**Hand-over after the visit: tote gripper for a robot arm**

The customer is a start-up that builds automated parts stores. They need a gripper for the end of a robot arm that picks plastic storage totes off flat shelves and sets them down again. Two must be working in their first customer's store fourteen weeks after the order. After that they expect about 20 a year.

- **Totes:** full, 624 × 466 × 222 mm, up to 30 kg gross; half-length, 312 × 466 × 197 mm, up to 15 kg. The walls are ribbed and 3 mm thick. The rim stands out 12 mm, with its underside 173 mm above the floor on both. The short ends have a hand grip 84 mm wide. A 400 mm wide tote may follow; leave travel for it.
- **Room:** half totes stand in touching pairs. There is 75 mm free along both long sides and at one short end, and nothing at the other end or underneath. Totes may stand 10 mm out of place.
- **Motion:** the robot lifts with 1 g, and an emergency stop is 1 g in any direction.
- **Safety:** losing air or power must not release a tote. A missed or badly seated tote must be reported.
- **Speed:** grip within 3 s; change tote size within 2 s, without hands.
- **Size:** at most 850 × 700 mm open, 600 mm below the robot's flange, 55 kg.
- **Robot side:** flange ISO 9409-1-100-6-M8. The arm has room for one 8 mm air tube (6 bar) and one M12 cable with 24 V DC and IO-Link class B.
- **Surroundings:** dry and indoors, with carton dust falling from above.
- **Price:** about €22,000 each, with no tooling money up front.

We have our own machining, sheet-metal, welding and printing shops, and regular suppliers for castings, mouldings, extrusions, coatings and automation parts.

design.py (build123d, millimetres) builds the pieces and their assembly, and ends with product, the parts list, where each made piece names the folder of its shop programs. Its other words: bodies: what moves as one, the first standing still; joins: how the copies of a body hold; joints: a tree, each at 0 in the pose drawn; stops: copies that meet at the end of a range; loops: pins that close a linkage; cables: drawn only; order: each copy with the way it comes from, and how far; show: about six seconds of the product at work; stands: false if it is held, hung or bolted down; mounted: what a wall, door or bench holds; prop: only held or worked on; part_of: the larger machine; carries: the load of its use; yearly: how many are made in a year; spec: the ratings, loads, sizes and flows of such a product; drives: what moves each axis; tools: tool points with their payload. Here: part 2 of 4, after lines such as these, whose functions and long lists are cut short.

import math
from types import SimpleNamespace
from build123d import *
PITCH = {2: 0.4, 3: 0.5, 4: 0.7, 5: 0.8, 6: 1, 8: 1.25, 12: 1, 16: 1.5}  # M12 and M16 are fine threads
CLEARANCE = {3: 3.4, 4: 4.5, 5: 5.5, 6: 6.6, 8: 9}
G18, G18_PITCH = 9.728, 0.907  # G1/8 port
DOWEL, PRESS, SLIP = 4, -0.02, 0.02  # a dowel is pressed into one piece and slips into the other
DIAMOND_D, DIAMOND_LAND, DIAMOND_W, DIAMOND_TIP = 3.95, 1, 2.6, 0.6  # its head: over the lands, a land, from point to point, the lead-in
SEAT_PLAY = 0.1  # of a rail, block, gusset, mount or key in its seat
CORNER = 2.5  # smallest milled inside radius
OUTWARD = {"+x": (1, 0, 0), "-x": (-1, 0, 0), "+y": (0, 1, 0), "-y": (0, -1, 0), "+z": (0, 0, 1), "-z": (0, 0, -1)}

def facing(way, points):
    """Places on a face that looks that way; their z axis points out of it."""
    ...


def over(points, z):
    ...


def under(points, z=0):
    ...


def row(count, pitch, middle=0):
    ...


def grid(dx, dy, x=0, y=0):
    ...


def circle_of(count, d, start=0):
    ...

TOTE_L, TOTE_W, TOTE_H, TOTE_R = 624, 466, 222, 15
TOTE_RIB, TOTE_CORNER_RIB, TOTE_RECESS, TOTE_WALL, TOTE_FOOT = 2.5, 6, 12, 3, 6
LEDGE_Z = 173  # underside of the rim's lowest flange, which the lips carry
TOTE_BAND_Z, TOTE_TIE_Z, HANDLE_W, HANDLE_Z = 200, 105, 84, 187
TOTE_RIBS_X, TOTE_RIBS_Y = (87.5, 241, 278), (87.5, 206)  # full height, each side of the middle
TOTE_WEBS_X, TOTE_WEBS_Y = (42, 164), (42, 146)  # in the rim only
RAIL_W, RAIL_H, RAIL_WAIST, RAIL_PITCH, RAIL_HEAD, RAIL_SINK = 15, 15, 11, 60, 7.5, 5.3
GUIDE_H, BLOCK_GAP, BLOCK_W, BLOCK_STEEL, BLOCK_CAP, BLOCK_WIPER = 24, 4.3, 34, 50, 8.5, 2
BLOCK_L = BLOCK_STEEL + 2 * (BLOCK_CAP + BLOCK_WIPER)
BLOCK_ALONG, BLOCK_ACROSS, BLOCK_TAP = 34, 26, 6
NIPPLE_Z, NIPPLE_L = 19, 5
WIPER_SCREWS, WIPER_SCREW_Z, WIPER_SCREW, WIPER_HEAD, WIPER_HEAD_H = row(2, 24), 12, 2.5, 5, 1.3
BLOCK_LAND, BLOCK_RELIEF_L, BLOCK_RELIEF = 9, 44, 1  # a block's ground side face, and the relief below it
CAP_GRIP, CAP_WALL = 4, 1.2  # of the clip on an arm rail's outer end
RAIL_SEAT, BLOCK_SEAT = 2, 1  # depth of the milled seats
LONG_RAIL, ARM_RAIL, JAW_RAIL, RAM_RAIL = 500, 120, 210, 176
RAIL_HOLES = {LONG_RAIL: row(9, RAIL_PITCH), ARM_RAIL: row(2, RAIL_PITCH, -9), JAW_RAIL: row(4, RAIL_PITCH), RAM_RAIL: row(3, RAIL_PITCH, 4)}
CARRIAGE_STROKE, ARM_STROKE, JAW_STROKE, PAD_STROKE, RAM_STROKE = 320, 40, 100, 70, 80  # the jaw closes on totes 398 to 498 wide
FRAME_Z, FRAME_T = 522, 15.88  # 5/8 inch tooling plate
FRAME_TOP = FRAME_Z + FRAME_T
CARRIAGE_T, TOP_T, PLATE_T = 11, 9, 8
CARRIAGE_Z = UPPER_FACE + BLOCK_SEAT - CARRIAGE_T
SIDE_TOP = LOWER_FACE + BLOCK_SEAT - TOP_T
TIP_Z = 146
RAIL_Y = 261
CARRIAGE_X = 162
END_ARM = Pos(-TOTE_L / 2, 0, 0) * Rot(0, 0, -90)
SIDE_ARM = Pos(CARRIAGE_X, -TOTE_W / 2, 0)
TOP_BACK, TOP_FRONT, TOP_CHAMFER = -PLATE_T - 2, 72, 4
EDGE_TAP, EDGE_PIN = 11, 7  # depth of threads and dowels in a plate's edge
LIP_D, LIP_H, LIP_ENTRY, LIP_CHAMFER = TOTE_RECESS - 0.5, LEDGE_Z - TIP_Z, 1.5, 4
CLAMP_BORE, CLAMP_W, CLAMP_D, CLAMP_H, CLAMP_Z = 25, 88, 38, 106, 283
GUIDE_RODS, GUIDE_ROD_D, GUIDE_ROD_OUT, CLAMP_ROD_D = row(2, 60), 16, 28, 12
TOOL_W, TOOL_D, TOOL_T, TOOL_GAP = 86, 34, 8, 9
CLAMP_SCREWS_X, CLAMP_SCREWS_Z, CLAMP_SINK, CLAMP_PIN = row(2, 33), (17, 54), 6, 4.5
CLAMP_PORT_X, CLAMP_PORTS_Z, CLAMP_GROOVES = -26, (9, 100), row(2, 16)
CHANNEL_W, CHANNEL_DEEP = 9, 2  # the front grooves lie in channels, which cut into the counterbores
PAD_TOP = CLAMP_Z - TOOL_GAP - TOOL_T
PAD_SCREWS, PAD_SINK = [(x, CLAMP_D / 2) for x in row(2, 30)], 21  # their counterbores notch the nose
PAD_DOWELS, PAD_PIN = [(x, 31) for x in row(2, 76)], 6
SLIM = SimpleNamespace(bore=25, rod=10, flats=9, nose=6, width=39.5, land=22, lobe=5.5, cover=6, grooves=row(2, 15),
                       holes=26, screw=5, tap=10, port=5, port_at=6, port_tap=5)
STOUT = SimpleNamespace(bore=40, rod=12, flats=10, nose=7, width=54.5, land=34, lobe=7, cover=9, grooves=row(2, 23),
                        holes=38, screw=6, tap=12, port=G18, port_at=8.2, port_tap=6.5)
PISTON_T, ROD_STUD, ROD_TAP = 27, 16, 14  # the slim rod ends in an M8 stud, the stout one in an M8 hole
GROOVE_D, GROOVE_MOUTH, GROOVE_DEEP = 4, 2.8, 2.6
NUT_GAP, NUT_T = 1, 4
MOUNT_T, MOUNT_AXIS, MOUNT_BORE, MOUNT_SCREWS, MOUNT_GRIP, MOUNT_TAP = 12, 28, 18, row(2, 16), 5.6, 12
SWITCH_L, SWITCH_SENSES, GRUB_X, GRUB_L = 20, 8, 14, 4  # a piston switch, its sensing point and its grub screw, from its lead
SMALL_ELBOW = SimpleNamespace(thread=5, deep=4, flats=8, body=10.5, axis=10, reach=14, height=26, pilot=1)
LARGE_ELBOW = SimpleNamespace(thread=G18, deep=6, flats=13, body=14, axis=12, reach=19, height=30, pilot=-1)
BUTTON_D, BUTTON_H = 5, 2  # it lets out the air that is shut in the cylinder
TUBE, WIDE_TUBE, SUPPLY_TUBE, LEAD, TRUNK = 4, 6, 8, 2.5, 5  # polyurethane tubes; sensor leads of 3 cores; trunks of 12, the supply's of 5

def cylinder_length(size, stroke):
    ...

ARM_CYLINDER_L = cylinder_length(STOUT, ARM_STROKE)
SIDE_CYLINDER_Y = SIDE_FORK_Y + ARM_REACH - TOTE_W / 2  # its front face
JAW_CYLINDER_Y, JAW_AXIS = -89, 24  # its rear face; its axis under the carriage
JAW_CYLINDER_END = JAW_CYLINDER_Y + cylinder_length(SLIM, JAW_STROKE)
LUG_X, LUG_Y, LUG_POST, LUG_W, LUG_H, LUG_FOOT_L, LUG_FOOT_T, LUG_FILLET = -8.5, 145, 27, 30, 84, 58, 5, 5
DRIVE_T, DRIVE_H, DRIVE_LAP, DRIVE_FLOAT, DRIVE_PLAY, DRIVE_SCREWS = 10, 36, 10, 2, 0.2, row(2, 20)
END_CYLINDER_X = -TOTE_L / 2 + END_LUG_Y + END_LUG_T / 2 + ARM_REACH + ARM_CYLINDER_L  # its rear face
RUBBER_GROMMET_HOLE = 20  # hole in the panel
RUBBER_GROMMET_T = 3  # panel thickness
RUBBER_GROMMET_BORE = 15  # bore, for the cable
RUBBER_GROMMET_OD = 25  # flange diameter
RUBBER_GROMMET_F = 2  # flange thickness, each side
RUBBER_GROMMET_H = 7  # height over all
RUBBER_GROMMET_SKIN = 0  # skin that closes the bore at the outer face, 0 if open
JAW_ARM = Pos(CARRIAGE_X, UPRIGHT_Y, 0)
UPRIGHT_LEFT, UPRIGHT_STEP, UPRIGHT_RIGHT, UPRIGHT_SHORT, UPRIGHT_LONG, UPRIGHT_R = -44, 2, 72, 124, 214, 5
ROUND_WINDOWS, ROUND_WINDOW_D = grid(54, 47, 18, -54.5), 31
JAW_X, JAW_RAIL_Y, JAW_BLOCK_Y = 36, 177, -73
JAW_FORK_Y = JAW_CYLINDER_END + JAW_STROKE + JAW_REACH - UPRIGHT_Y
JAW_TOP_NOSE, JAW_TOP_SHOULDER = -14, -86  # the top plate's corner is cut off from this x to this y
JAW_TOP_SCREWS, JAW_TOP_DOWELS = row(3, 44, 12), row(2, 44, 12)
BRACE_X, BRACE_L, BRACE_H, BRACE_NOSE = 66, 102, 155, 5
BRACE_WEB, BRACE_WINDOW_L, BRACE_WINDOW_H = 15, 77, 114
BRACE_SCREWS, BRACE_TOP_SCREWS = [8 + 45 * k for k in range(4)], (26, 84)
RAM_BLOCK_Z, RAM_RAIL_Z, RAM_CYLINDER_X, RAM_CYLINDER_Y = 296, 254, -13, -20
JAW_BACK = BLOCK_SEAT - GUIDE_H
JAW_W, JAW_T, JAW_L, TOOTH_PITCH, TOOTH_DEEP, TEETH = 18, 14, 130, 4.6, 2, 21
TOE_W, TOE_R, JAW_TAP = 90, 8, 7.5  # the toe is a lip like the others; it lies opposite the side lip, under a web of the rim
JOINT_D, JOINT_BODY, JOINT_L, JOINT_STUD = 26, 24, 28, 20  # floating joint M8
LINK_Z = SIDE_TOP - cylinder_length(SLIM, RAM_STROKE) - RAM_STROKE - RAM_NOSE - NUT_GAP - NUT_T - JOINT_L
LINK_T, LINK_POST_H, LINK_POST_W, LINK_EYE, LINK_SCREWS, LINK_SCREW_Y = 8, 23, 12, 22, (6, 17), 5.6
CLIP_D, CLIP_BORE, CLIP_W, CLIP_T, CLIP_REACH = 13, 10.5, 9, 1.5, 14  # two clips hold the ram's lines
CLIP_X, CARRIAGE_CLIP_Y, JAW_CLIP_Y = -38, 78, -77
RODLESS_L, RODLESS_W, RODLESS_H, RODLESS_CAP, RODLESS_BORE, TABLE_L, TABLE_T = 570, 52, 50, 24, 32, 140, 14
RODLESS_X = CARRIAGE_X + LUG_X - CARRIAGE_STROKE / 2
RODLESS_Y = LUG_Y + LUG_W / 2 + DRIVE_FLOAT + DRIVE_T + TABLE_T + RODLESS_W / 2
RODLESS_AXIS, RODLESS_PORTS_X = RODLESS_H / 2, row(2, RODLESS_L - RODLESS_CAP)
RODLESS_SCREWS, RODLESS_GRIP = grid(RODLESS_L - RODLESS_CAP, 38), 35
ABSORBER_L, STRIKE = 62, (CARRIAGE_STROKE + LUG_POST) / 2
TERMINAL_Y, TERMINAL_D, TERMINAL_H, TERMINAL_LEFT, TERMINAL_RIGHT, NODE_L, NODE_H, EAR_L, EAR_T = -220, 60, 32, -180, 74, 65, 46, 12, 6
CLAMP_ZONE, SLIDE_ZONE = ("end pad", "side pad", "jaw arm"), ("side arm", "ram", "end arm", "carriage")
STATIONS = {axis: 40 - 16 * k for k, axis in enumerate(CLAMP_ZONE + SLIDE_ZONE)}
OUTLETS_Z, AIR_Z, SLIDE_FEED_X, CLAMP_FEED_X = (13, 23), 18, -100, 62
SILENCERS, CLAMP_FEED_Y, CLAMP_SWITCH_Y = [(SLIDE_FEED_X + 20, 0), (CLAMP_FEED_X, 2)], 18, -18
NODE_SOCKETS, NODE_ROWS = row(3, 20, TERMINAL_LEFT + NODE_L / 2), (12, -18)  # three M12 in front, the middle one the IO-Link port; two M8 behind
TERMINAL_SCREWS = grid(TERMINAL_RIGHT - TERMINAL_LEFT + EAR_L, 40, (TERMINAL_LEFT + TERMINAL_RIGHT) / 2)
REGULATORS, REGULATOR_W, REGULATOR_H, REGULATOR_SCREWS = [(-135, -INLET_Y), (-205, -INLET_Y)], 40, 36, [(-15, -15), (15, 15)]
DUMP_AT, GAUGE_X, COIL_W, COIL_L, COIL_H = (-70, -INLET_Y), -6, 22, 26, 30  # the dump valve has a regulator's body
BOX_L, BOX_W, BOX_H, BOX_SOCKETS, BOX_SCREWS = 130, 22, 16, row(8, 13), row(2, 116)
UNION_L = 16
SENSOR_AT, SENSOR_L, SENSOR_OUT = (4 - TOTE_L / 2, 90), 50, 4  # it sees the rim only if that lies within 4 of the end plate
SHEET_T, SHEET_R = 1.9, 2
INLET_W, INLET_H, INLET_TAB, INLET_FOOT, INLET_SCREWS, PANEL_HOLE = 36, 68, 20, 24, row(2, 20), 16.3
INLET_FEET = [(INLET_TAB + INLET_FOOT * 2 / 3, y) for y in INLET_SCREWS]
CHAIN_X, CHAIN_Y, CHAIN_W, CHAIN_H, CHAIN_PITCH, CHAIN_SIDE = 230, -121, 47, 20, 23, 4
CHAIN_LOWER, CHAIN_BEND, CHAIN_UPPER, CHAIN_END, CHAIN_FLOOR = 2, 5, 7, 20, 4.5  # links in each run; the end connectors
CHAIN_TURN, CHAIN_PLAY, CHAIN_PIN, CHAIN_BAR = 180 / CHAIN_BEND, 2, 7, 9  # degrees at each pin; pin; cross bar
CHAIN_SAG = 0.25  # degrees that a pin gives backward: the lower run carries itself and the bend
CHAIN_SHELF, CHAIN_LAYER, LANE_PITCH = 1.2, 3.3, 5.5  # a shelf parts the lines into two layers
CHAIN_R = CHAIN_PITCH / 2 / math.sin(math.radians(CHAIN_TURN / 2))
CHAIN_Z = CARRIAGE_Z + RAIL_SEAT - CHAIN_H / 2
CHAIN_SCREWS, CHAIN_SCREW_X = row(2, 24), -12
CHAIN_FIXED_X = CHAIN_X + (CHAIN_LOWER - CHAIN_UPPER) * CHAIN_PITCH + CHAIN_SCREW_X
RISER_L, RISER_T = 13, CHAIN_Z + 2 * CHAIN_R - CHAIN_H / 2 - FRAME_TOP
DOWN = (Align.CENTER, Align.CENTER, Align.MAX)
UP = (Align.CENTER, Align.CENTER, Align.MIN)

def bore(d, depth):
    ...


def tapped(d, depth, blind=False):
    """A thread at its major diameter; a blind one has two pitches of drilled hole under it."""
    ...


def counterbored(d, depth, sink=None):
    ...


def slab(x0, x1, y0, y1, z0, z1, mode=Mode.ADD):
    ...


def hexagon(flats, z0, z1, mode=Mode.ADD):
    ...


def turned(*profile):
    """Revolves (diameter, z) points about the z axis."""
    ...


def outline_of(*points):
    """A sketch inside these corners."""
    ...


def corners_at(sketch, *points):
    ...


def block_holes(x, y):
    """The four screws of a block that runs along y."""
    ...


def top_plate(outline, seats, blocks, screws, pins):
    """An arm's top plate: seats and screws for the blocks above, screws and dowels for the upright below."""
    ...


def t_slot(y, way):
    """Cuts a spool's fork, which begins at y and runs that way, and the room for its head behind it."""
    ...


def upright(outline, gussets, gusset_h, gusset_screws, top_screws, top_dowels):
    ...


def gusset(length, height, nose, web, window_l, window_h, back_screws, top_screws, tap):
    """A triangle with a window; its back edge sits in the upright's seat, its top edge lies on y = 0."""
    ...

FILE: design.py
# ---------------------------------------------------------------- jaw arm
JAW_TOP_HOLES = [*[(x, PLATE_T / 2) for x in JAW_TOP_SCREWS], *[(BRACE_X, -y) for y in BRACE_TOP_SCREWS]]
JAW_TOP_PINS = [(x, PLATE_T / 2) for x in JAW_TOP_DOWELS]
RAM_CYLINDER_HOLES = grid(SLIM.holes, SLIM.holes, RAM_CYLINDER_X, RAM_CYLINDER_Y)
RAM_BLOCK_HOLES = block_holes(-JAW_X, RAM_BLOCK_Z - SIDE_TOP)
JAW_SCREWS = [RAM_RAIL_Z - y - TIP_Z for y in RAIL_HOLES[RAM_RAIL][1:]]


def make_jaw_top_plate():
    with BuildSketch() as outline:
        square = [(UPRIGHT_RIGHT, JAW_FORK_Y), (UPRIGHT_RIGHT, -TOP_BACK), (UPRIGHT_LEFT, -TOP_BACK)]
        add(outline_of((UPRIGHT_LEFT, JAW_TOP_SHOULDER), (JAW_TOP_NOSE, JAW_FORK_Y), *square))
        chamfer(corners_at(outline, *square), TOP_CHAMFER)
        t_slot(JAW_FORK_Y, 1)
    with BuildPart() as plate:
        top_plate(outline.sketch, [JAW_X], block_holes(JAW_X, JAW_BLOCK_Y), JAW_TOP_HOLES, JAW_TOP_PINS)
        with Locations(*over(RAM_CYLINDER_HOLES, TOP_T)):
            counterbored(5, TOP_T)
        with Locations(*over([(CLIP_X, JAW_CLIP_Y)], TOP_T)):
            tapped(4, TOP_T)
    return plate.part


def make_jaw_upright():
    """Drawn from outside, so its x runs against the arm's."""
    low = [(-UPRIGHT_RIGHT, -UPRIGHT_LONG), (-UPRIGHT_STEP, -UPRIGHT_LONG), (-UPRIGHT_STEP, -UPRIGHT_SHORT), (-UPRIGHT_LEFT, -UPRIGHT_SHORT)]
    with BuildSketch() as outline:
        add(outline_of((-UPRIGHT_RIGHT, 0), *low, (-UPRIGHT_LEFT, 0)))
        fillet(corners_at(outline, *low), UPRIGHT_R)
        with Locations(*[(-x, y) for x, y in ROUND_WINDOWS]):
            Circle(ROUND_WINDOW_D / 2, mode=Mode.SUBTRACT)
    with BuildPart() as plate:
        upright(outline.sketch, [-BRACE_X], BRACE_H, BRACE_SCREWS, [-x for x in JAW_TOP_SCREWS], [-x for x in JAW_TOP_DOWELS])
        with BuildSketch():
            with Locations((-JAW_X, RAM_BLOCK_Z - SIDE_TOP)):
                RectangleRounded(BLOCK_W + SEAT_PLAY, BLOCK_L + 4 * CORNER, 2 * CORNER)
        extrude(amount=BLOCK_SEAT, mode=Mode.SUBTRACT)
        with Locations(*over(RAM_BLOCK_HOLES, PLATE_T)):
            counterbored(4, PLATE_T)
    return plate.part


def make_jaw_gusset():
    return gusset(BRACE_L, BRACE_H, BRACE_NOSE, BRACE_WEB, BRACE_WINDOW_L, BRACE_WINDOW_H, BRACE_SCREWS, BRACE_TOP_SCREWS, EDGE_TAP)


TOOTH_GAPS = [JAW_L - TOOTH_PITCH * (k + 1) for k in range(TEETH)]


def make_jaw():
    """Its back lies on z = 0, its tip on y = 0."""
    right, left, tip = JAW_W / 2, -JAW_W / 2, JAW_W / 2 - TOE_W
    with BuildPart() as jaw:
        with BuildSketch() as outline:
            add(outline_of((tip, 0), (right, 0), (right, JAW_L), (left, JAW_L), (left, LIP_H), (tip, LIP_H)))
            fillet(corners_at(outline, (left, LIP_H)), TOE_R)
        extrude(amount=JAW_T)
        slab(tip, right, 0, LIP_H, JAW_T, JAW_T + LIP_D)
        chamfer(jaw.edges().group_by(Axis.Z)[-1].sort_by(Axis.Y)[-1], LIP_ENTRY)
        chamfer(jaw.edges().group_by(Axis.Z)[-1].sort_by(Axis.Y)[0], LIP_CHAMFER)
        with BuildSketch(Plane.YZ):
            with Locations(*[(y, JAW_T) for y in TOOTH_GAPS]):
                RegularPolygon(TOOTH_DEEP, 4)
        extrude(amount=TOE_W, both=True, mode=Mode.SUBTRACT)
        with Locations(*under([(0, y) for y in JAW_SCREWS])):
            tapped(4, JAW_TAP, blind=True)
        with Locations(*facing("+x", [(JAW_W / 2, LINK_Z + z - TIP_Z, LINK_SCREW_Y) for z in LINK_SCREWS])):
            counterbored(4, JAW_W)
    return jaw.part


LINK_L = JAW_X - JAW_W / 2 - RAM_CYLINDER_X
LINK_POST_Y = JAW_BACK - LINK_SCREW_Y - RAM_CYLINDER_Y


def make_ram_link():
    """From the floating joint, whose stud is its origin, across to the jaw's side."""
    near, far = LINK_POST_Y - LINK_POST_W / 2, LINK_POST_Y + LINK_POST_W / 2
    eye = LINK_EYE / 2
    with BuildPart() as link:
        with BuildSketch() as outline:
            add(outline_of((-eye, near), (LINK_L, near), (LINK_L, far), (LINK_L - 2 * LINK_T, far), (eye, eye), (-eye, eye)))
            fillet(corners_at(outline, (-eye, near), (-eye, eye), (eye, eye), (LINK_L - 2 * LINK_T, far)), 8)
        extrude(amount=-LINK_T)
        slab(LINK_L - LINK_T, LINK_L, near, far, 0, LINK_POST_H)
        bore(CLEARANCE[8], LINK_T)
        with Locations(*facing("+x", [(LINK_L, LINK_POST_Y, z) for z in LINK_SCREWS])):
            tapped(4, LINK_T)
    return link.part


# ---------------------------------------------------------------- brackets
def make_inlet_bracket():
    """A sheet bent twice: its foot on the frame, its tab under an opening of the lids."""
    web, low = INLET_TAB + SHEET_T, INLET_H - SHEET_T
    toe = INLET_TAB + INLET_FOOT
    with BuildPart() as bracket:
        with BuildSketch(Plane.XZ) as section:
            add(outline_of((toe, 0), (toe, SHEET_T), (web, SHEET_T), (web, INLET_H), (-INLET_TAB, INLET_H), (-INLET_TAB, low), (INLET_TAB, low), (INLET_TAB, 0)))
            fillet(corners_at(section, (web, SHEET_T), (INLET_TAB, low)), SHEET_R)
            fillet(corners_at(section, (INLET_TAB, 0), (web, INLET_H)), SHEET_R + SHEET_T)
        extrude(amount=INLET_W / 2, both=True)
        with Locations(*over([(0, 0)], INLET_H)):
            bore(PANEL_HOLE, SHEET_T)
        with Locations(*over(INLET_FEET, SHEET_T)):
            bore(CLEARANCE[5], SHEET_T)
    return bracket.part


def make_chain_riser():
    with BuildPart() as riser:
        with BuildSketch():
            RectangleRounded(RISER_L, CHAIN_W, CORNER)
        extrude(amount=RISER_T)
        with Locations(*over([(0, y) for y in CHAIN_SCREWS], RISER_T)):
            bore(CLEARANCE[4], RISER_T)
    return riser.part


# ================================================================ bought parts
def make_cap_screw(d, length):  # ISO 4762
    head, key = {3: (5.5, 2.5), 4: (7, 3), 5: (8.5, 4), 6: (10, 5), 8: (13, 6)}[d]
    with BuildPart() as screw:
        turned((0, -length), (d - 1.2 * PITCH[d], -length), (d, 0.6 * PITCH[d] - length), (d, 0), (head, 0), (head, 0.9 * d), (0.9 * head, d), (0, d))
        hexagon(key, 0.45 * d, d, Mode.SUBTRACT)
    return screw.part


def make_button_screw(d, length):  # ISO 7380
    head, high, key = {5: (9.5, 2.75, 3)}[d]
    with BuildPart() as screw:
        turned((0, -length), (d - 1.2 * PITCH[d], -length), (d, 0.6 * PITCH[d] - length), (d, 0), (head, 0), (head, 0.15 * high), (0.9 * head, 0.4 * high), (0.42 * head, high), (0, high))
        hexagon(key, 0.4 * high, high, Mode.SUBTRACT)
    return screw.part


def make_countersunk_screw(d, length):  # ISO 10642
    head, high, key = {4: (8.96, 2.48, 2.5)}[d]
    with BuildPart() as screw:
        turned((0, -length), (d - 1.2 * PITCH[d], -length), (d, 0.6 * PITCH[d] - length), (d, -high), (head, 0), (0, 0))
        hexagon(key, -0.7 * high, 0, Mode.SUBTRACT)
    return screw.part


def make_grub_screw(d, length):  # ISO 4026
    with BuildPart() as screw:
        turned((0, -length), (d - 1.2 * PITCH[d], -length), (d, 0.6 * PITCH[d] - length), (d, 0), (0, 0))
        hexagon(0.45 * d, -0.4 * length, 0, Mode.SUBTRACT)
    return screw.part


def make_dowel(d, length):  # ISO 2338
    with BuildPart() as pin:
        Cylinder(d / 2, length, align=UP)
        chamfer(pin.edges().filter_by(GeomType.CIRCLE), d / 10)
    return pin.part


def make_diamond_pin(d, shank, length):
    """Its round shank is pressed in; its head bears only on two lands, at +y and -y."""
    end = d / 10
    with BuildPart() as pin:
        turned((0, 0), (d - 2 * end, 0), (d, end), (d, shank), (DIAMOND_D, shank),
               (DIAMOND_D, length - DIAMOND_TIP), (DIAMOND_D - 2 * DIAMOND_TIP, length), (0, length))
        land = math.sqrt(DIAMOND_D**2 - DIAMOND_LAND**2) / 2
        half = [(DIAMOND_LAND / 2, -DOWEL), (DIAMOND_LAND / 2, -land), (DIAMOND_W / 2, 0), (DIAMOND_LAND / 2, land), (DIAMOND_LAND / 2, DOWEL)]
        with BuildSketch(Plane.XY.offset(shank)):
            Circle(2 * DOWEL)
            add(outline_of(*half, *[(-x, -y) for x, y in half]), mode=Mode.SUBTRACT)
        extrude(amount=length, mode=Mode.SUBTRACT)
    return pin.part


def make_thin_nut(d):  # ISO 4035
    with BuildPart() as nut:
        hexagon({8: 13, 12: 18, 16: 24}[d], 0, d / 2)
        Cylinder(d / 2, d / 2, align=UP, mode=Mode.SUBTRACT)
    return nut.part


def make_lock_nut():  # ISO 7040 M8
    with BuildPart() as nut:
        hexagon(13, 0, 6.8)
        turned((0, 6.8), (12.2, 6.8), (12.2, 8.3), (10.4, 9.2), (0, 9.2))
        Cylinder(4, 9.2, align=UP, mode=Mode.SUBTRACT)
    return nut.part


def make_rubber_grommet_grommet():
    with BuildPart() as grommet:
        with Locations((0, 0, RUBBER_GROMMET_F / 2), (0, 0, -RUBBER_GROMMET_T - RUBBER_GROMMET_F / 2)):
            Cylinder(RUBBER_GROMMET_OD / 2, RUBBER_GROMMET_F)
        fillet(grommet.edges(), 0.4 * RUBBER_GROMMET_F)
        with Locations((0, 0, -RUBBER_GROMMET_T / 2)):
            Cylinder(RUBBER_GROMMET_HOLE / 2, RUBBER_GROMMET_T)  # the groove that the panel sits in
        with Locations((0, 0, RUBBER_GROMMET_F - RUBBER_GROMMET_SKIN)):
            Cylinder(RUBBER_GROMMET_BORE / 2, RUBBER_GROMMET_H - RUBBER_GROMMET_SKIN, align=(Align.CENTER, Align.CENTER, Align.MAX), mode=Mode.SUBTRACT)
        rims = grommet.edges().filter_by(GeomType.CIRCLE).filter_by(lambda e: abs(e.radius - RUBBER_GROMMET_BORE / 2) < 0.01).sort_by(Axis.Z)
        fillet(rims[:1] if RUBBER_GROMMET_SKIN else rims, 0.2 * RUBBER_GROMMET_F)
    return grommet.part


def make_cable_clip():
    """Its tab lies on z = 0, its screw at the origin."""
    with BuildPart() as clip:
        with BuildSketch(Plane.XZ):
            add(outline_of((-CLIP_REACH, 0), (CLIP_W / 2, 0), (CLIP_W / 2, CLIP_T), (-CLIP_REACH, CLIP_T)))
            with Locations((-CLIP_REACH, CLIP_D / 2)):
                Circle(CLIP_D / 2)
                Circle(CLIP_BORE / 2, mode=Mode.SUBTRACT)
        extrude(amount=CLIP_W / 2, both=True)
        with Locations((0, 0, CLIP_T)):
            bore(CLEARANCE[4], CLIP_T)
    return clip.part


def rail_section(play=0):
    w, waist, h = RAIL_W / 2 + play, RAIL_WAIST / 2 + play, RAIL_H
    half = [(w, 0), (w, 0.3 * h), (waist, 0.45 * h), (waist, 0.62 * h), (w, 0.76 * h), (w, 0.92 * h + play), (w - 1.2, h + play)]
    return Plane.YZ * outline_of(*half, *[(-y, z) for y, z in half[::-1]])


def make_rail(length):
    """Its base lies on z = 0, along x."""
    with BuildPart() as rail:
        extrude(rail_section(), amount=length / 2, both=True)
        with Locations(*over([(x, 0) for x in RAIL_HOLES[length]], RAIL_H)):
            bore(CLEARANCE[4], RAIL_H)
            bore(RAIL_HEAD, RAIL_SINK)
    return rail.part


def make_rail_cap():
    with BuildPart() as cap:
        extrude(Pos(BLOCK_WIPER, 0, 0) * rail_section(CAP_WALL), amount=CAP_GRIP + BLOCK_WIPER, dir=(-1, 0, 0))
        split(bisect_by=Plane.XY.offset(RAIL_SEAT + 0.5))
        extrude(rail_section(), amount=CAP_GRIP, dir=(-1, 0, 0), mode=Mode.SUBTRACT)
    return cap.part


BLOCK_THREADS = over(grid(BLOCK_ALONG, BLOCK_ACROSS), GUIDE_H)
WIPER_HEADS = [at for way, side in (("+x", 1), ("-x", -1)) for at in facing(way, [(side * BLOCK_L / 2, y, WIPER_SCREW_Z) for y in WIPER_SCREWS])]


def make_block():
    with BuildPart() as block:
        slab(-BLOCK_STEEL / 2, BLOCK_STEEL / 2, -BLOCK_W / 2, BLOCK_W / 2, BLOCK_GAP, GUIDE_H)
        chamfer(block.edges().filter_by(Axis.X), 0.5)
        with Locations(*[(0, y, GUIDE_H - BLOCK_LAND) for y in row(2, BLOCK_W)]):
            Box(BLOCK_RELIEF_L, 2 * BLOCK_RELIEF, GUIDE_H, align=DOWN, mode=Mode.SUBTRACT)
        with Locations(*WIPER_HEADS):  # the screws that hold caps and wipers
            Cylinder(WIPER_SCREW / 2, BLOCK_CAP + BLOCK_WIPER, align=DOWN)
            Cone(WIPER_HEAD / 2, 0.4 * WIPER_HEAD, WIPER_HEAD_H, align=UP)
            with Locations((0, 0, WIPER_HEAD_H)):
                bore(0.8 * WIPER_SCREW, 0.7 * WIPER_HEAD_H)
        with Locations(Pos(BLOCK_STEEL / 2, 0, NIPPLE_Z) * Rot(0, 90, 0)):  # grease nipple
            Cylinder(2, BLOCK_CAP + BLOCK_WIPER + 1, align=UP)
            with Locations((0, 0, BLOCK_CAP + BLOCK_WIPER + NIPPLE_L / 2)):
                Sphere(NIPPLE_L / 2)
        extrude(rail_section(0.05), amount=BLOCK_L, both=True, mode=Mode.SUBTRACT)
        with Locations(*BLOCK_THREADS):
            tapped(4, BLOCK_TAP)
    return block.part


def block_ends(start, thickness):
    with BuildPart() as ends:
        for side in (-1, 1):
            slab(side * start, side * (start + thickness), 0.5 - BLOCK_W / 2, BLOCK_W / 2 - 0.5, BLOCK_GAP, GUIDE_H - 0.6)
        chamfer(ends.edges().filter_by(Axis.X), 1)
        extrude(rail_section(0.15), amount=BLOCK_L, both=True, mode=Mode.SUBTRACT)
        with Locations(*facing("+x", [(BLOCK_L / 2, 0, NIPPLE_Z)])):
            bore(4, BLOCK_CAP + BLOCK_WIPER)
        with Locations(*WIPER_HEADS):
            bore(WIPER_SCREW, BLOCK_CAP + BLOCK_WIPER)
    return ends.part


def make_block_caps():
    return block_ends(BLOCK_STEEL / 2, BLOCK_CAP)


def make_block_wipers():
    return block_ends(BLOCK_STEEL / 2 + BLOCK_CAP, BLOCK_WIPER)


def switch_groove():
    """A round groove under a face that looks toward +y."""
    with Locations((0, -GROOVE_DEEP)):
        Circle(GROOVE_D / 2, mode=Mode.SUBTRACT)
    Rectangle(GROOVE_MOUTH, 2 * GROOVE_DEEP, mode=Mode.SUBTRACT)


def cylinder_ports(size, stroke):
    return facing("+y", [(0, size.width / 2, z) for z in (size.port_at, cylinder_length(size, stroke) - size.port_at)])


def cylinder_fixings(size, stroke):
    return [*under(grid(size.holes, size.holes)), *over(grid(size.holes, size.holes), cylinder_length(size, stroke))]


def make_cylinder(size, stroke):
    """Compact cylinder: rear face on z = 0, rod toward +z, ports toward +y. Four lands, with a lobe at each corner."""
    length = cylinder_length(size, stroke)
    with BuildPart() as body:
        with BuildSketch():
            Rectangle(size.width, size.land)
            Rectangle(size.land, size.width)
            with GridLocations(size.holes, size.holes, 2, 2):
                Circle(size.lobe)
            with PolarLocations(0, 4):
                with Locations(*[(x, size.width / 2) for x in size.grooves]):
                    switch_groove()
        extrude(amount=length)
        with Locations((0, 0, length - size.cover)):
            bore(size.bore, stroke + PISTON_T)
        with Locations((0, 0, length)):
            bore(size.rod + 0.1, size.cover)
        with Locations(*cylinder_fixings(size, stroke)):
            tapped(size.screw, size.tap)
        with Locations(*cylinder_ports(size, stroke)):
            tapped(size.port, size.port_tap)
            bore(2.5, 12)
    return body.part


def piston_rod(size, end, *tip):
    """In its cylinder's coordinates, drawn in."""
    crown = size.cover + PISTON_T
    turned((0, size.cover), (size.bore - 0.1, size.cover), (size.bore - 0.1, crown), (size.rod, crown), (size.rod, end), *tip)
    for side in (-1, 1):  # spanner flats
        slab(side * size.flats / 2, side * size.rod, -size.rod, size.rod, end - 5, end - 1, Mode.SUBTRACT)


def make_slim_rod(stroke, nose):
    end = cylinder_length(SLIM, stroke) + nose
    with BuildPart() as rod:
        piston_rod(SLIM, end, (8, end), (8, end + ROD_STUD - 0.7), (6.6, end + ROD_STUD), (0, end + ROD_STUD))
    return rod.part


ARM_ROD_END = Pos(0, 0, ARM_CYLINDER_L + STOUT.nose)


def make_arm_rod():
    end = ARM_ROD_END.position.Z
    with BuildPart() as rod:
        piston_rod(STOUT, end, (0, end))
        with Locations(ARM_ROD_END):
            tapped(8, ROD_TAP)
    return rod.part


CLAMP_PORTS = facing("+y", [(CLAMP_PORT_X, CLAMP_D, z) for z in CLAMP_PORTS_Z])
CLAMP_FIXINGS = facing("+y", [(x, CLAMP_D, z) for x in CLAMP_SCREWS_X for z in CLAMP_SCREWS_Z])


def make_clamp_body():
    """Guided cylinder: back on y = 0, lower face on z = 0."""
    low, high = CLAMP_PORTS_Z
    with BuildPart() as body:
        with BuildSketch() as section:
            Rectangle(CLAMP_W, CLAMP_D, align=(Align.CENTER, Align.MIN))
            chamfer(section.vertices(), 1)
            with Locations(*[(x, CLAMP_D) for x in CLAMP_GROOVES]):
                Rectangle(CHANNEL_W, 2 * CHANNEL_DEEP, mode=Mode.SUBTRACT)
            with Locations(*[Pos(x, y) * Rot(0, 0, turn) for x in CLAMP_GROOVES for y, turn in ((0, 180), (CLAMP_D - CHANNEL_DEEP, 0))]):
                switch_groove()
            with Locations(*[(x, CLAMP_D / 2) for x in GUIDE_RODS]):
                Circle(GUIDE_ROD_D / 2 + 0.03, mode=Mode.SUBTRACT)
        extrude(amount=CLAMP_H)
        with Locations((0, CLAMP_D / 2, high)):
            bore(CLAMP_BORE, high - low)
            bore(CLAMP_ROD_D + 0.1, high)
        with Locations(*CLAMP_FIXINGS):
            counterbored(5, CLAMP_D, CLAMP_SINK)
        with Locations(*facing("-y", [(0, 0, z) for z in CLAMP_SCREWS_Z])):
            bore(DOWEL + SLIP, DOWEL)
        with Locations(*CLAMP_PORTS):
            tapped(5, 6)
        with Locations(*[Plane((CLAMP_PORT_X, CLAMP_D - 5, z), z_dir=(CLAMP_PORT_X, CLAMP_D / 2 - 5, 0)).location for z in CLAMP_PORTS_Z]):
            bore(2.5, 22)
    return body.part


def make_clamp_slide():
    """Tool plate, guide rods and piston, drawn in."""
    high = CLAMP_PORTS_Z[1]
    with BuildPart() as slide:
        with Locations((0, CLAMP_D / 2, -TOOL_GAP)):
            Box(TOOL_W, TOOL_D, TOOL_T, align=DOWN)
        chamfer(slide.edges().group_by(Axis.Z)[-1], 1)
        with Locations((0, CLAMP_D / 2, -TOOL_GAP)):
            Cylinder(CLAMP_ROD_D / 2, TOOL_GAP + high, align=UP)
            with Locations(*[(x, 0) for x in GUIDE_RODS]):
                Cylinder(GUIDE_ROD_D / 2, TOOL_GAP + CLAMP_H + GUIDE_ROD_OUT, align=UP)
        chamfer(slide.edges().group_by(Axis.Z)[-1], 0.8)
        with Locations((0, CLAMP_D / 2, high)):
            Cylinder(CLAMP_BORE / 2 - 0.05, high - CLAMP_PORTS_Z[0] - PAD_STROKE, align=DOWN)
        with Locations(*under(PAD_SCREWS, PAD_TOP - CLAMP_Z)):
            tapped(5, TOOL_T)
        with Locations(*under(PAD_DOWELS, PAD_TOP - CLAMP_Z)):
            bore(DOWEL + SLIP, TOOL_T)
    return slide.part


RODLESS_PORTS = over([(x, 0) for x in RODLESS_PORTS_X], RODLESS_H)
TABLE_THREADS = facing("-y", [(0, -RODLESS_W / 2 - TABLE_T, RODLESS_AXIS + z) for z in DRIVE_SCREWS])
RODLESS_GROOVES = row(2, 30)


def make_rodless_barrel():
    """Lies on z = 0, along x, with its slot toward -y."""
    inner = RODLESS_L - 2 * RODLESS_CAP
    with BuildPart() as barrel:
        with BuildSketch(Plane.YZ):
            Rectangle(RODLESS_W, RODLESS_H, align=(Align.CENTER, Align.MIN))
            with Locations(*[(y, RODLESS_H) for y in RODLESS_GROOVES]):
                switch_groove()
        extrude(amount=RODLESS_L / 2, both=True)
        with Locations(Pos(0, 0, RODLESS_AXIS) * Rot(0, 90, 0)):
            Cylinder(RODLESS_BORE / 2, inner, mode=Mode.SUBTRACT)
            Cylinder(2.5, RODLESS_L - RODLESS_CAP, mode=Mode.SUBTRACT)
        slab(-inner / 2, inner / 2, -RODLESS_W / 2, 0, RODLESS_AXIS - 4, RODLESS_AXIS + 4, Mode.SUBTRACT)  # its sealing band is left out
        with Locations(*over(RODLESS_SCREWS, RODLESS_H)):
            counterbored(5, RODLESS_H, RODLESS_H - RODLESS_GRIP)
        with Locations(*RODLESS_PORTS):
            tapped(G18, 8)
            bore(5, RODLESS_H - RODLESS_AXIS + 3)
    return barrel.part


def make_rodless_table():
    """Table, yoke and piston, at mid-stroke."""
    side = -RODLESS_W / 2
    with BuildPart() as table:
        slab(-TABLE_L / 2, TABLE_L / 2, side - TABLE_T, side - 0.1, RODLESS_AXIS - 20, RODLESS_AXIS + 20)
        chamfer(table.edges().filter_by(Axis.Z).group_by(Axis.Y)[0], 5)
        slab(-TABLE_L / 3, TABLE_L / 3, side - 1, 0, RODLESS_AXIS - 3.9, RODLESS_AXIS + 3.9)
        with Locations(Pos(0, 0, RODLESS_AXIS) * Rot(0, 90, 0)):
            Cylinder(RODLESS_BORE / 2 - 0.05, RODLESS_L - 2 * RODLESS_CAP - CARRIAGE_STROKE)
        with Locations(*TABLE_THREADS):
            tapped(6, TABLE_T - 1)
    return table.part


def make_flow_control(size, tube, pilot=0):
    """Elbow with a throttle and a release button; seats on z = 0, takes its tube from +x, and a pilot tube from that side in y."""
    mouths = facing("+x", [(size.reach, 0, size.axis)])
    if pilot:
        mouths += facing("+y" if pilot > 0 else "-y", [(0, pilot * size.reach, size.axis)])
    top = size.height
    with BuildPart() as elbow:
        turned((0, -size.deep), (size.thread, -size.deep), (size.thread, 3), (size.body, 3), (size.body, top - 10), (4, top - 10), (4, top - 6),
               (9, top - 6), (9, top - 1), (7, top), (BUTTON_D, top), (BUTTON_D, top + BUTTON_H), (0, top + BUTTON_H))
        hexagon(size.flats, 0, 3)
        hexagon(7, top - 10, top - 7.5)
        with Locations(*mouths):
            Cylinder(tube / 2 + 2.8, size.reach, align=DOWN)
            bore(tube + 0.1, size.reach - 3)
            bore(2.4, size.reach + 1)
        with Locations(*under([(0, 0)], -size.deep)):
            bore(2.5, size.deep + size.axis + 2)
    return elbow.part


GRUB = over([(GRUB_X, 0)], 0)


def make_switch(length):
    """Piston switch for a round groove: the groove's mouth is z = 0, the lead leaves at the origin."""
    with BuildPart() as switch:
        with Locations(Pos(-2, 0, -GROOVE_DEEP) * Rot(0, 90, 0)):
            Cylinder(GROOVE_D / 2, length, align=UP)
        slab(-2, length - 2, -1.3, 1.3, -GROOVE_DEEP, 0)
        with Locations(*GRUB):
            tapped(2, GROOVE_DEEP + GROOVE_D / 2)
    return switch.part


def make_floating_joint():
    """Its socket takes the rod's stud at z = 0; its own stud points down."""
    with BuildPart() as joint:
        turned((0, 0), (JOINT_D - 2, 0), (JOINT_D, -1), (JOINT_D, 2 - JOINT_BODY), (JOINT_D - 4, -JOINT_BODY), (8, -JOINT_BODY), (8, -JOINT_L - JOINT_STUD), (0, -JOINT_L - JOINT_STUD))
        hexagon(13, -JOINT_L, -JOINT_BODY)
        tapped(8, ROD_STUD + 2)
    return joint.part


def make_absorber():
    # Its front face lies on z = 0. The plunger, which stands out 10 until the lug strikes it, is drawn pushed in
    with BuildPart() as absorber:
        turned((0, 0), (11, 0), (12, -0.5), (12, 5 - ABSORBER_L), (0, 5 - ABSORBER_L))
        hexagon(9, -ABSORBER_L, 5 - ABSORBER_L)
    return absorber.part


def make_sensor():
    """Optical sensor M12; its lens lies on z = 0."""
    with BuildPart() as sensor:
        turned((0, 0.5), (9, 0.5), (9, 0), (12, 0), (12, SENSOR_L - 6), (8, SENSOR_L - 5), (6, SENSOR_L), (0, SENSOR_L))
    return sensor.part


def push_in(tube):
    """A push-in port with its release collar."""
    Cylinder(tube / 2 + 2, 2, align=UP)
    with Locations((0, 0, 2)):
        bore(tube + 0.1, 14)


def socket(d):
    """A keyed M8 or M12 socket, sunk in its face."""
    bore(d, 7)
    with Locations((0, 0, -7)):
        bore(d - 3, 3)


NODE_PLUGS = over([(x, NODE_ROWS[0]) for x in NODE_SOCKETS], NODE_H)
NODE_M8 = over([(x, NODE_ROWS[1]) for x in NODE_SOCKETS[::2]], NODE_H)
SLIDE_FEED = facing("+y", [(SLIDE_FEED_X, TERMINAL_D / 2, AIR_Z)])[0]
CLAMP_FEED, CLAMP_SWITCH = over([(CLAMP_FEED_X, y) for y in (CLAMP_FEED_Y, CLAMP_SWITCH_Y)], TERMINAL_H)

def make_valve_terminal():
    """Sub-base with the bus node, and a feed and a silencer at each end of the valves; their ports look toward +y."""
    front = TERMINAL_D / 2
    with BuildPart() as terminal:
        slab(TERMINAL_LEFT, TERMINAL_RIGHT, -front, front, 0, TERMINAL_H)
        slab(TERMINAL_LEFT, TERMINAL_LEFT + NODE_L, -front, front, 0, NODE_H)
        slab(TERMINAL_LEFT - EAR_L, TERMINAL_RIGHT + EAR_L, -front, front, 0, EAR_T)
        with Locations(*over(SILENCERS, TERMINAL_H)):
            Cylinder(7.5, 24, align=UP)
        for axis, x in STATIONS.items():
            tube = WIDE_TUBE if axis == "carriage" else TUBE
            with Locations(*facing("+y", [(x, front, z + (tube - TUBE) * k) for k, z in enumerate(OUTLETS_Z)])):
                push_in(tube)
        with Locations(SLIDE_FEED, CLAMP_FEED):
            push_in(SUPPLY_TUBE)
        with Locations(CLAMP_SWITCH):
            tapped(G18, 8)
        with Locations(*NODE_PLUGS):
            socket(12)
        with Locations(*NODE_M8):
            socket(8)
        with Locations(*over(TERMINAL_SCREWS, EAR_T)):
            bore(CLEARANCE[5], EAR_T)
    return terminal.part


def make_valve():
    with BuildPart() as valve:
        Box(15, TERMINAL_D - 24, 20, align=UP)
        with Locations(*[(0, y, 0) for y in row(2, TERMINAL_D - 12)]):  # the two coils, each with its manual override
            Box(14, 12, 26, align=UP)
            Cylinder(2, 27, align=UP)
    return valve.part


REGULATOR_PORTS = {way: facing(way, [(OUTWARD[way][0] * REGULATOR_W / 2, OUTWARD[way][1] * REGULATOR_W / 2, AIR_Z)])[0] for way in ("+x", "-x", "+y", "-y")}


def make_regulator():
    """Air comes in at +x and runs on, unregulated, at -x; the outlet is at -y, the gauge port at +y."""
    with BuildPart() as regulator:
        turned((0, 0), (30, 0), (30, REGULATOR_H + 12), (26, REGULATOR_H + 14), (26, REGULATOR_H + 18), (29, REGULATOR_H + 18), (28, REGULATOR_H + 36), (24, REGULATOR_H + 38), (0, REGULATOR_H + 38))
        with BuildSketch():
            RectangleRounded(REGULATOR_W, REGULATOR_W, 3)
        extrude(amount=REGULATOR_H)
        with Locations(REGULATOR_PORTS["-x"], REGULATOR_PORTS["-y"]):
            push_in(8)
        with Locations(REGULATOR_PORTS["+x"], REGULATOR_PORTS["+y"]):
            tapped(G18, 8)
        with Locations(*over(REGULATOR_SCREWS, REGULATOR_H)):
            bore(CLEARANCE[4], REGULATOR_H)
    return regulator.part


DUMP_GAUGE = over([(GAUGE_X, 0)], REGULATOR_H)[0]
DUMP_SOCKET = over([(0, (REGULATOR_W + COIL_L) / 2)], COIL_H)[0]


def make_dump_valve():
    """Air runs from +x to -x while its coil is on; else the inlet is shut, and the outlet vents through the silencer at -y."""
    with BuildPart() as valve:
        with BuildSketch():
            RectangleRounded(REGULATOR_W, REGULATOR_W, 3)
        extrude(amount=REGULATOR_H)
        slab(-COIL_W / 2, COIL_W / 2, REGULATOR_W / 2, REGULATOR_W / 2 + COIL_L, 2 * AIR_Z - COIL_H, COIL_H)
        with Locations(REGULATOR_PORTS["-y"]):
            Cylinder(7.5, 24, align=UP)
        with Locations(REGULATOR_PORTS["-x"]):
            push_in(SUPPLY_TUBE)
            bore(6, REGULATOR_W)
        with Locations(REGULATOR_PORTS["+x"], DUMP_GAUGE):
            tapped(G18, 8)
        with Locations(DUMP_GAUGE):
            bore(2, REGULATOR_H - AIR_Z)
        with Locations(DUMP_SOCKET):
            socket(8)
        with Locations(*over(REGULATOR_SCREWS, REGULATOR_H)):
            bore(CLEARANCE[4], REGULATOR_H)
    return valve.part


def make_air_fitting():
    """Straight, from G1/8 to an 8 mm tube."""
    with BuildPart() as fitting:
        turned((0, -6), (G18, -6), (G18, 0), (13, 0), (13, UNION_L), (0, UNION_L))
        hexagon(14, 0, 5)
        with Locations((0, 0, UNION_L)):
            bore(8.1, 12)
            bore(6, UNION_L + 6)
    return fitting.part


def make_pressure_switch():
    with BuildPart() as switch:
        turned((0, -6), (G18, -6), (G18, 6), (22, 6), (22, 30), (8, 31), (6, 36), (0, 36))
        hexagon(14, 0, 6)
    return switch.part


def make_gauge():
    with BuildPart() as gauge:
        turned((0, -6), (G18, -6), (G18, 6), (26, 6), (26, 17), (23, 17), (23, 16), (0, 16))
        hexagon(12, 0, 6)
    return gauge.part


def make_blanking_plug():
    with BuildPart() as plug:
        turned((0, -11), (7, -11), (8.1, -10), (8.1, 2), (10, 2), (10, 10), (0, 10))
    return plug.part


BOX_PLUGS = over([(x, 0) for x in BOX_SOCKETS], BOX_H)


def make_sensor_box():
    """Eight M8 sockets; the trunk cable leaves at +x."""
    with BuildPart() as box:
        with BuildSketch():
            RectangleRounded(BOX_L, BOX_W, 3)
        extrude(amount=BOX_H)
        with Locations(*BOX_PLUGS):
            socket(8)
        with Locations(*over([(x, 0) for x in BOX_SCREWS], BOX_H)):
            counterbored(4, BOX_H)
        with Locations(*facing("+x", [(BOX_L / 2, 0, BOX_H / 2)])):
            Cylinder(5, 6, align=UP)
    return box.part


PLUG = {8: (11, 14), 12: (16, 22)}  # height and reach of an angled plug's cable


def make_plug(d):
    """Angled, keyed plug; its cable leaves toward +x."""
    high, reach = PLUG[d]
    with BuildPart() as plug:
        turned((0, -9), (d - 3, -9), (d - 3, -6), (d, -6), (d, 0), (d + 2, 0), (d + 2, high - d / 2), (d, high - d / 2), (d, high + d / 2 - 1), (d - 2, high + d / 2), (0, high + d / 2))
        with Locations(*facing("+x", [(reach, 0, high)])):
            Cylinder(d / 2 - 1, reach, align=DOWN)
    return plug.part


PANEL_THREAD = 16  # length of the M16 thread under a panel fitting's hexagon


def make_air_inlet():
    with BuildPart() as inlet:
        turned((8.1, 14), (14, 14), (14, 0), (16, 0), (16, -PANEL_THREAD), (8.1, -PANEL_THREAD), (8.1, -3), (6, -3), (6, 1), (8.1, 1))
        hexagon(19, 0, 5)
        Cylinder(3, 5, align=UP, mode=Mode.SUBTRACT)
        with Locations((0, 0, 14)):
            bore(8.1, 13)
    return inlet.part


def make_panel_plug():
    with BuildPart() as plug:
        turned((0, 16), (12, 16), (12, 0), (16, 0), (16, -PANEL_THREAD), (0, -PANEL_THREAD))
        hexagon(19, 0, 5)
        with Locations((0, 0, 16)):
            bore(9, 9)
        with Locations(*over([(0, 0), *circle_of(4, 5, 45)], 7)):
            Cylinder(0.5, 7, align=UP)
        slab(3.5, 4.6, -0.7, 0.7, 7, 16)  # its key
    return plug.part


def chain_cheeks(length, eye, pin):
    """Two cheeks along x. Their outer halves lap the pin before at x = 0; their inner halves carry a pin at the far end."""
    r, inside = CHAIN_H / 2, CHAIN_W / 2 - CHAIN_SIDE
    back = r * math.tan(math.radians(CHAIN_SAG / 2))  # the stops of a link's swing
    wedge = r * math.tan(math.radians((CHAIN_TURN + CHAIN_PLAY) / 2)) + 0.15
    near = [(back, r), (0.1, 0), (wedge, -r)] if eye else [(0, r), (0, -r)]
    far = [(length - wedge, -r), (length - 0.1, 0), (length - back, r)] if pin else [(length, -r), (length, r)]
    half, laps = CHAIN_SIDE / 2 - 0.05, [(0, 0)] * eye + [(length, 0)] * pin
    with BuildSketch() as web:
        add(outline_of(*near, *far))
        with Locations(*laps):
            Circle(r + 0.15, mode=Mode.SUBTRACT)
    with BuildSketch() as outer:
        add(outline_of(*near, *far))
        if eye:
            Circle(r)
            Circle(CHAIN_PIN / 2 + 0.1, mode=Mode.SUBTRACT)
        if pin:
            with Locations((length, 0)):
                Circle(r + 0.15, mode=Mode.SUBTRACT)
    with BuildSketch() as inner:
        add(outline_of(*near, *far))
        if eye:
            Circle(r + 0.15, mode=Mode.SUBTRACT)
        if pin:
            with Locations((length, 0)):
                Circle(r)
    for sketch, start, thickness in ((web, inside, CHAIN_SIDE), (inner, inside, half), (outer, CHAIN_W / 2 - half, half)):
        extrude(Plane.XZ.offset(start) * sketch.sketch, amount=thickness, dir=(0, -1, 0))
    if pin:
        with Locations(*facing("-y", [(length, -inside, 0)])):
            Cylinder(CHAIN_PIN / 2, CHAIN_SIDE, align=UP)
    mirror(about=Plane.XZ)
    return inside


def make_chain_link():
    """From its eye at the origin to its pin; the chain bends toward -z."""
    with BuildPart() as link:
        inside = chain_cheeks(CHAIN_PITCH, True, True)
        with Locations(*[(CHAIN_PITCH / 2, 0, z) for z in row(2, CHAIN_H - 2)]):
            Box(CHAIN_BAR, 2 * inside, 2)
        with Locations((CHAIN_PITCH / 2, 0, 0)):
            Box(CHAIN_BAR, 2 * inside, CHAIN_SHELF)
    return link.part


def chain_end_holes(fixed):
    return over([(CHAIN_END + CHAIN_SCREW_X if fixed else -CHAIN_SCREW_X, y) for y in CHAIN_SCREWS], CHAIN_FLOOR - CHAIN_H / 2)


def make_chain_end(fixed):
    with BuildPart() as end:
        inside = chain_cheeks(CHAIN_END, not fixed, fixed)
        start = 0 if fixed else CHAIN_END - 14
        slab(start, start + 14, -inside, inside, -CHAIN_H / 2, CHAIN_FLOOR - CHAIN_H / 2)
        with Locations(*chain_end_holes(fixed)):
            bore(CLEARANCE[4], CHAIN_FLOOR)
            Cone(2, 4.48, 2.48, align=DOWN, mode=Mode.SUBTRACT)
    return end.part


def make_tote():
    wall_l, wall_w = TOTE_L - 2 * TOTE_RECESS, TOTE_W - 2 * TOTE_RECESS
    with BuildPart() as tote:  # one quarter, mirrored
        with BuildSketch():
            RectangleRounded(wall_l, wall_w, TOTE_R - TOTE_RECESS + 2)
        extrude(amount=TOTE_H)
        with BuildSketch(*[Plane.XY.offset(z) for z in (TOTE_FOOT, TOTE_TIE_Z, LEDGE_Z, TOTE_BAND_Z, TOTE_H - TOTE_RIB)]):
            RectangleRounded(TOTE_L, TOTE_W, TOTE_R)
        extrude(amount=TOTE_RIB)
        slab(0, TOTE_L, 0, TOTE_W, 0, TOTE_H, Mode.INTERSECT)
        slab(wall_l / 2, TOTE_L, 0, HANDLE_W / 2, LEDGE_Z, HANDLE_Z, Mode.SUBTRACT)
        slab(wall_l / 2, TOTE_L, 0, TOTE_RIBS_Y[1], TOTE_TIE_Z, TOTE_TIE_Z + TOTE_RIB, Mode.SUBTRACT)  # the tie runs round the corner only
        slab(0, TOTE_RIBS_X[1], wall_w / 2, TOTE_W, TOTE_TIE_Z, TOTE_TIE_Z + TOTE_RIB, Mode.SUBTRACT)
        for xs, ys, z in ((TOTE_RIBS_X, TOTE_RIBS_Y, TOTE_FOOT), (TOTE_WEBS_X, TOTE_WEBS_Y, LEDGE_Z), ((), (HANDLE_W / 6,), TOTE_BAND_Z)):
            with BuildSketch(Plane.XY.offset(z)):
                for x in xs:
                    with Locations((x, (TOTE_W - TOTE_RECESS) / 2)):
                        Rectangle(TOTE_RIB, TOTE_RECESS)
                for y in ys:
                    with Locations(((TOTE_L - TOTE_RECESS) / 2, y)):
                        Rectangle(TOTE_RECESS, TOTE_RIB)
            extrude(amount=TOTE_H - z)
        with Locations(Pos(TOTE_L / 2 - TOTE_R, TOTE_W / 2 - TOTE_R, TOTE_FOOT) * Rot(0, 0, 45)):  # the corner's rib
            Box(TOTE_R - 0.4, TOTE_CORNER_RIB, TOTE_H - TOTE_FOOT, align=(Align.MIN, Align.CENTER, Align.MIN))
        with BuildSketch(Plane.YZ.offset(TOTE_L / 2 - TOTE_RIB)):  # the handle's apron
            add(outline_of((0, HANDLE_Z - 1), (HANDLE_W / 4, HANDLE_Z), (HANDLE_W / 2, HANDLE_Z + 3), (HANDLE_W / 2, TOTE_BAND_Z), (0, TOTE_BAND_Z)))
        extrude(amount=TOTE_RIB)
        slab(0, wall_l / 2 - TOTE_WALL, 0, wall_w / 2 - TOTE_WALL, TOTE_WALL, TOTE_H, Mode.SUBTRACT)
        mirror(about=Plane.YZ)
        mirror(about=Plane.XZ)
    return tote.part


# ================================================================ where each copy goes, on which body, and in which order
CHAIN_BODIES = [f"chain link {k + 1}" for k in range(CHAIN_UPPER + CHAIN_BEND + CHAIN_LOWER)]
BODIES = {name: [] for name in ("frame", "carriage", "end arm", "end pad", "side arm", "side pad", "jaw arm", "ram", *CHAIN_BODIES)}
PLACES, JOINS = {}, []


def pose(origin, up, out):
    """A place whose y axis points up and whose z axis points out."""
    return Plane(origin, x_dir=Vector(OUTWARD[up]).cross(Vector(OUTWARD[out])), z_dir=OUTWARD[out]).location


def way_of(place, local=(0, 0, 1)):
    return tuple(round(v, 4) + 0 for v in (place * Pos(*local)).position - place.position)


def copies(piece, body, *places):
    names = [f"{piece}-{len(PLACES.get(piece, [])) + k + 1}" for k in range(len(places))]
    PLACES.setdefault(piece, []).extend(places)
    BODIES[body].extend(names)
    return names


def put(names, way, travel=60):
    return {"put": names, "from": OUTWARD.get(way, way), "travel": travel}


def fit(piece, body, places, way=None, travel=60):
    """A step that brings copies from that way, or else along their own z axis."""
    return put(copies(piece, body, *places), way or way_of(places[0]), travel)


def screws(size, body, place, holes, sink=0, kind="Screw"):
    return fit(f"{kind} {size}", body, [place * at * Pos(0, 0, -sink) for at in holes], travel=int(size.split("x")[1]) + 12)


def pressed(size, body, place, holes, deep, host):
    step = fit(f"Dowel {size}", body, [place * at * Pos(0, 0, -deep) for at in holes], travel=20)
    JOINS.extend([pin, host, "press"] for pin in step["put"])
    return step


def locating_pins(size, body, place, holes, deep, host):
    """A dowel in the first hole; in the second a diamond pin, held by its flats so that its points lie in line with the dowel."""
    first, second = [place * hole * Pos(0, 0, -deep) for hole in holes]
    diamond = fit(f"Diamond pin {size}", body, [aimed(second, first.position)], travel=20)
    JOINS.append([diamond["put"][0], host, "press"])
    return [pressed(size, body, place, holes[:1], deep, host), diamond]


def group(name, way, travel, *steps):
    """Built on the bench, then brought as one."""
    return [{"group": name, "steps": list(steps)}, put([f"@{name}"], way, travel)]


def block_step(body, rail, blocks, way, travel):
    """Blocks slide onto their rail from its end."""
    return put([name for piece in ("Guide block", "Block caps", "Block wipers") for name in copies(piece, body, *[rail * at for at in blocks])], way, travel)


def rail_screws(size, body, place, length, holes=slice(None)):
    return screws(size, body, place, over([(x, 0) for x in RAIL_HOLES[length][holes]], RAIL_H), RAIL_SINK)


def aimed(port, target):
    """A swivelling fitting in this port, turned toward that point."""
    out, to = Vector(way_of(port)), Vector(target) - port.position
    return Plane(port.position, x_dir=to - out * to.dot(out), z_dir=out).location


def at(place, x=0, y=0, z=0):
    return (place * Pos(x, y, z)).position


def looking(ports, way):
    return [aimed(port, at(port) + Vector(OUTWARD[way])) for port in ports]


def switch_places(place, x, y, stations):
    """Two switches in the groove at x of the face at y; they sense the piston's middle at these stations along z."""
    return [place * Plane((x, y, z - way * SWITCH_SENSES), x_dir=(0, 0, way), z_dir=(0, 1, 0)).location for z, way in zip(stations, (-1, 1))]


def cylinder_switches(size, place, groove, *outs):
    return switch_places(place, size.grooves[groove], size.width / 2, [size.cover + PISTON_T / 2 + out for out in outs])


def switches(body, places, way=None, travel=60, piece="Piston switch"):
    """Each slides along its groove and is locked by its grub screw, whose tip bears on the groove's floor."""
    floor = GROOVE_DEEP + math.sqrt(GROOVE_D**2 - (2 - 1.2 * PITCH[2])**2) / 2
    steps = [fit(piece, body, [place], way or way_of(place, (1, 0, 0)), travel) for place in places]
    return [*steps, fit("Grub screw M2x4", body, [place * GRUB[0] * Pos(0, 0, GRUB_L - floor) for place in places], travel=10)]


def flow_controls(body, axis):
    return [fit(piece, body, [place], travel=30) for piece, place in zip(ELBOWS[axis][1:], FITTINGS[axis])]


def dressed_cylinder(name, body, axis, place, out=0):
    """A compact cylinder with its rod out by so much, its switches and its flow controls."""
    unit = [*copies(f"{name} cylinder", body, place), *copies(f"{name} rod", axis, place * Pos(0, 0, out))]
    return [put(unit, way_of(place)), *switches(body, SWITCHES[axis]), *flow_controls(body, axis)]


def rod_nut(place, stroke, nose):
    """Where the lock nut of a slim cylinder stands, rod out."""
    return place * Pos(0, 0, cylinder_length(SLIM, stroke) + stroke + nose + NUT_GAP)


def cable_clip(body, place):
    return [fit("Cable clip", body, [place]), screws("M4x8", body, place, over([(0, 0)], CLIP_T))]


FRAME = Pos(0, 0, FRAME_Z)
NECK = Pos(0, 0, FRAME_TOP)
CARRIAGE = Pos(CARRIAGE_X, 0, CARRIAGE_Z)
LUG = CARRIAGE * Pos(LUG_X, LUG_Y, CARRIAGE_T)
HUNG = Rot(180, 0, 0)  # a rail that hangs under its seat
LONG_RAILS = [Pos(0, y, FRAME_Z + RAIL_SEAT) * HUNG for y in (-RAIL_Y, RAIL_Y)]
JAW_GUIDE = CARRIAGE * Pos(JAW_X, JAW_RAIL_Y, RAIL_SEAT) * Rot(0, 0, 90) * HUNG
RAM_GUIDE = JAW_ARM * pose((JAW_X, JAW_BACK, RAM_RAIL_Z), "-x", "+y")
SIDE_MOUNT = CARRIAGE * pose((0, SIDE_CYLINDER_Y, 0), "-z", "-y")
END_MOUNT = pose((END_CYLINDER_X, 0, FRAME_TOP), "+z", "+x")
JAW_MOUNT = CARRIAGE * pose((0, JAW_CYLINDER_Y, 0), "-z", "-y")
CYLINDER_FOOT = CARRIAGE * pose((0, JAW_CYLINDER_END, 0), "-z", "+y")
END_CYLINDER = pose((END_CYLINDER_X, 0, FRAME_TOP + MOUNT_AXIS), "+z", "-x")
SIDE_CYLINDER = CARRIAGE * pose((0, SIDE_CYLINDER_Y + ARM_CYLINDER_L, -MOUNT_AXIS), "-z", "-y")
JAW_CYLINDER = CARRIAGE * pose((0, JAW_CYLINDER_Y, -JAW_AXIS), "-x", "+y")
RAM_CYLINDER = JAW_ARM * pose((RAM_CYLINDER_X, RAM_CYLINDER_Y, SIDE_TOP), "-y", "-z")
RODLESS = Pos(RODLESS_X, RODLESS_Y, FRAME_TOP)
TABLE = RODLESS * Pos(CARRIAGE_STROKE / 2, 0, 0)
DRIVE_FORK = TABLE * pose((0, -RODLESS_W / 2 - TABLE_T, RODLESS_AXIS), "+z", "-y")
TERMINAL = Pos(0, TERMINAL_Y, FRAME_TOP)
DUMP_VALVE = Pos(*DUMP_AT, FRAME_TOP)
REGULATOR_PLACES = [Pos(x, y, FRAME_TOP) for x, y in REGULATORS]
SENSOR = Pos(*SENSOR_AT, FRAME_Z - SENSOR_OUT)
CLAMPS = {"end": END_ARM * Pos(0, 0, CLAMP_Z), "side": SIDE_ARM * Pos(0, 0, CLAMP_Z)}


def chain_turns(rolled=0):
    """The angle at each pin, from the fixed end on, once so many links have rolled through the bend."""
    return [0] * (CHAIN_UPPER - rolled) + [CHAIN_TURN / 2, *[CHAIN_TURN] * (CHAIN_BEND - 1), CHAIN_TURN / 2] + [0] * (CHAIN_LOWER + rolled)


def chain_places():
    """Of every link, and last of the moving end."""
    place, places = CHAIN_FIXED_END * Pos(CHAIN_END, 0, 0), []
    for turn in chain_turns():
        places.append(place * Rot(0, turn, 0))
        place = places[-1] * Pos(CHAIN_PITCH, 0, 0)
    return places


CHAIN_FIXED_END = Pos(CHAIN_FIXED_X - CHAIN_SCREW_X - CHAIN_END, CHAIN_Y, CHAIN_Z + 2 * CHAIN_R)
CHAIN_PLACES = chain_places()

# Eight tubes and one cable lie in the chain; with room to move, they take 20 and 25 of its 39 in width.
# Each has its lane across the chain, and its layer: 1 inside the shelf, toward the middle of the bend, or -1 outside.
LANES = {"pad down": (-3, -1), "pad up": (-2, -1), "side in": (-1, 1), "side out": (0, 1), "trunk": (1, -1),
         "jaw in": (2, -1), "jaw out": (3, -1), "ram down": (2, 1), "ram up": (3, 1)}
CLIPS = {"carriage": CARRIAGE * Pos(CLIP_X, CARRIAGE_CLIP_Y) * HUNG, "jaw arm": JAW_ARM * Pos(CLIP_X, JAW_CLIP_Y, SIDE_TOP + TOP_T)}

# The size and the two fittings of each cylinder. Where an axis grips, its second port has a pilot check valve,
# which lets air out only while the first port, through a branch and a short tube, is under pressure.
ELBOWS = {
    "carriage": (LARGE_ELBOW, "Large flow control", "Large flow control"),
    "ram": (SMALL_ELBOW, "Flow control", "Flow control"),
    **dict.fromkeys(("end arm", "side arm"), (LARGE_ELBOW, "Large branch flow control", "Large pilot check valve")),
    **dict.fromkeys(CLAMP_ZONE, (SMALL_ELBOW, "Branch flow control", "Pilot check valve")),
}
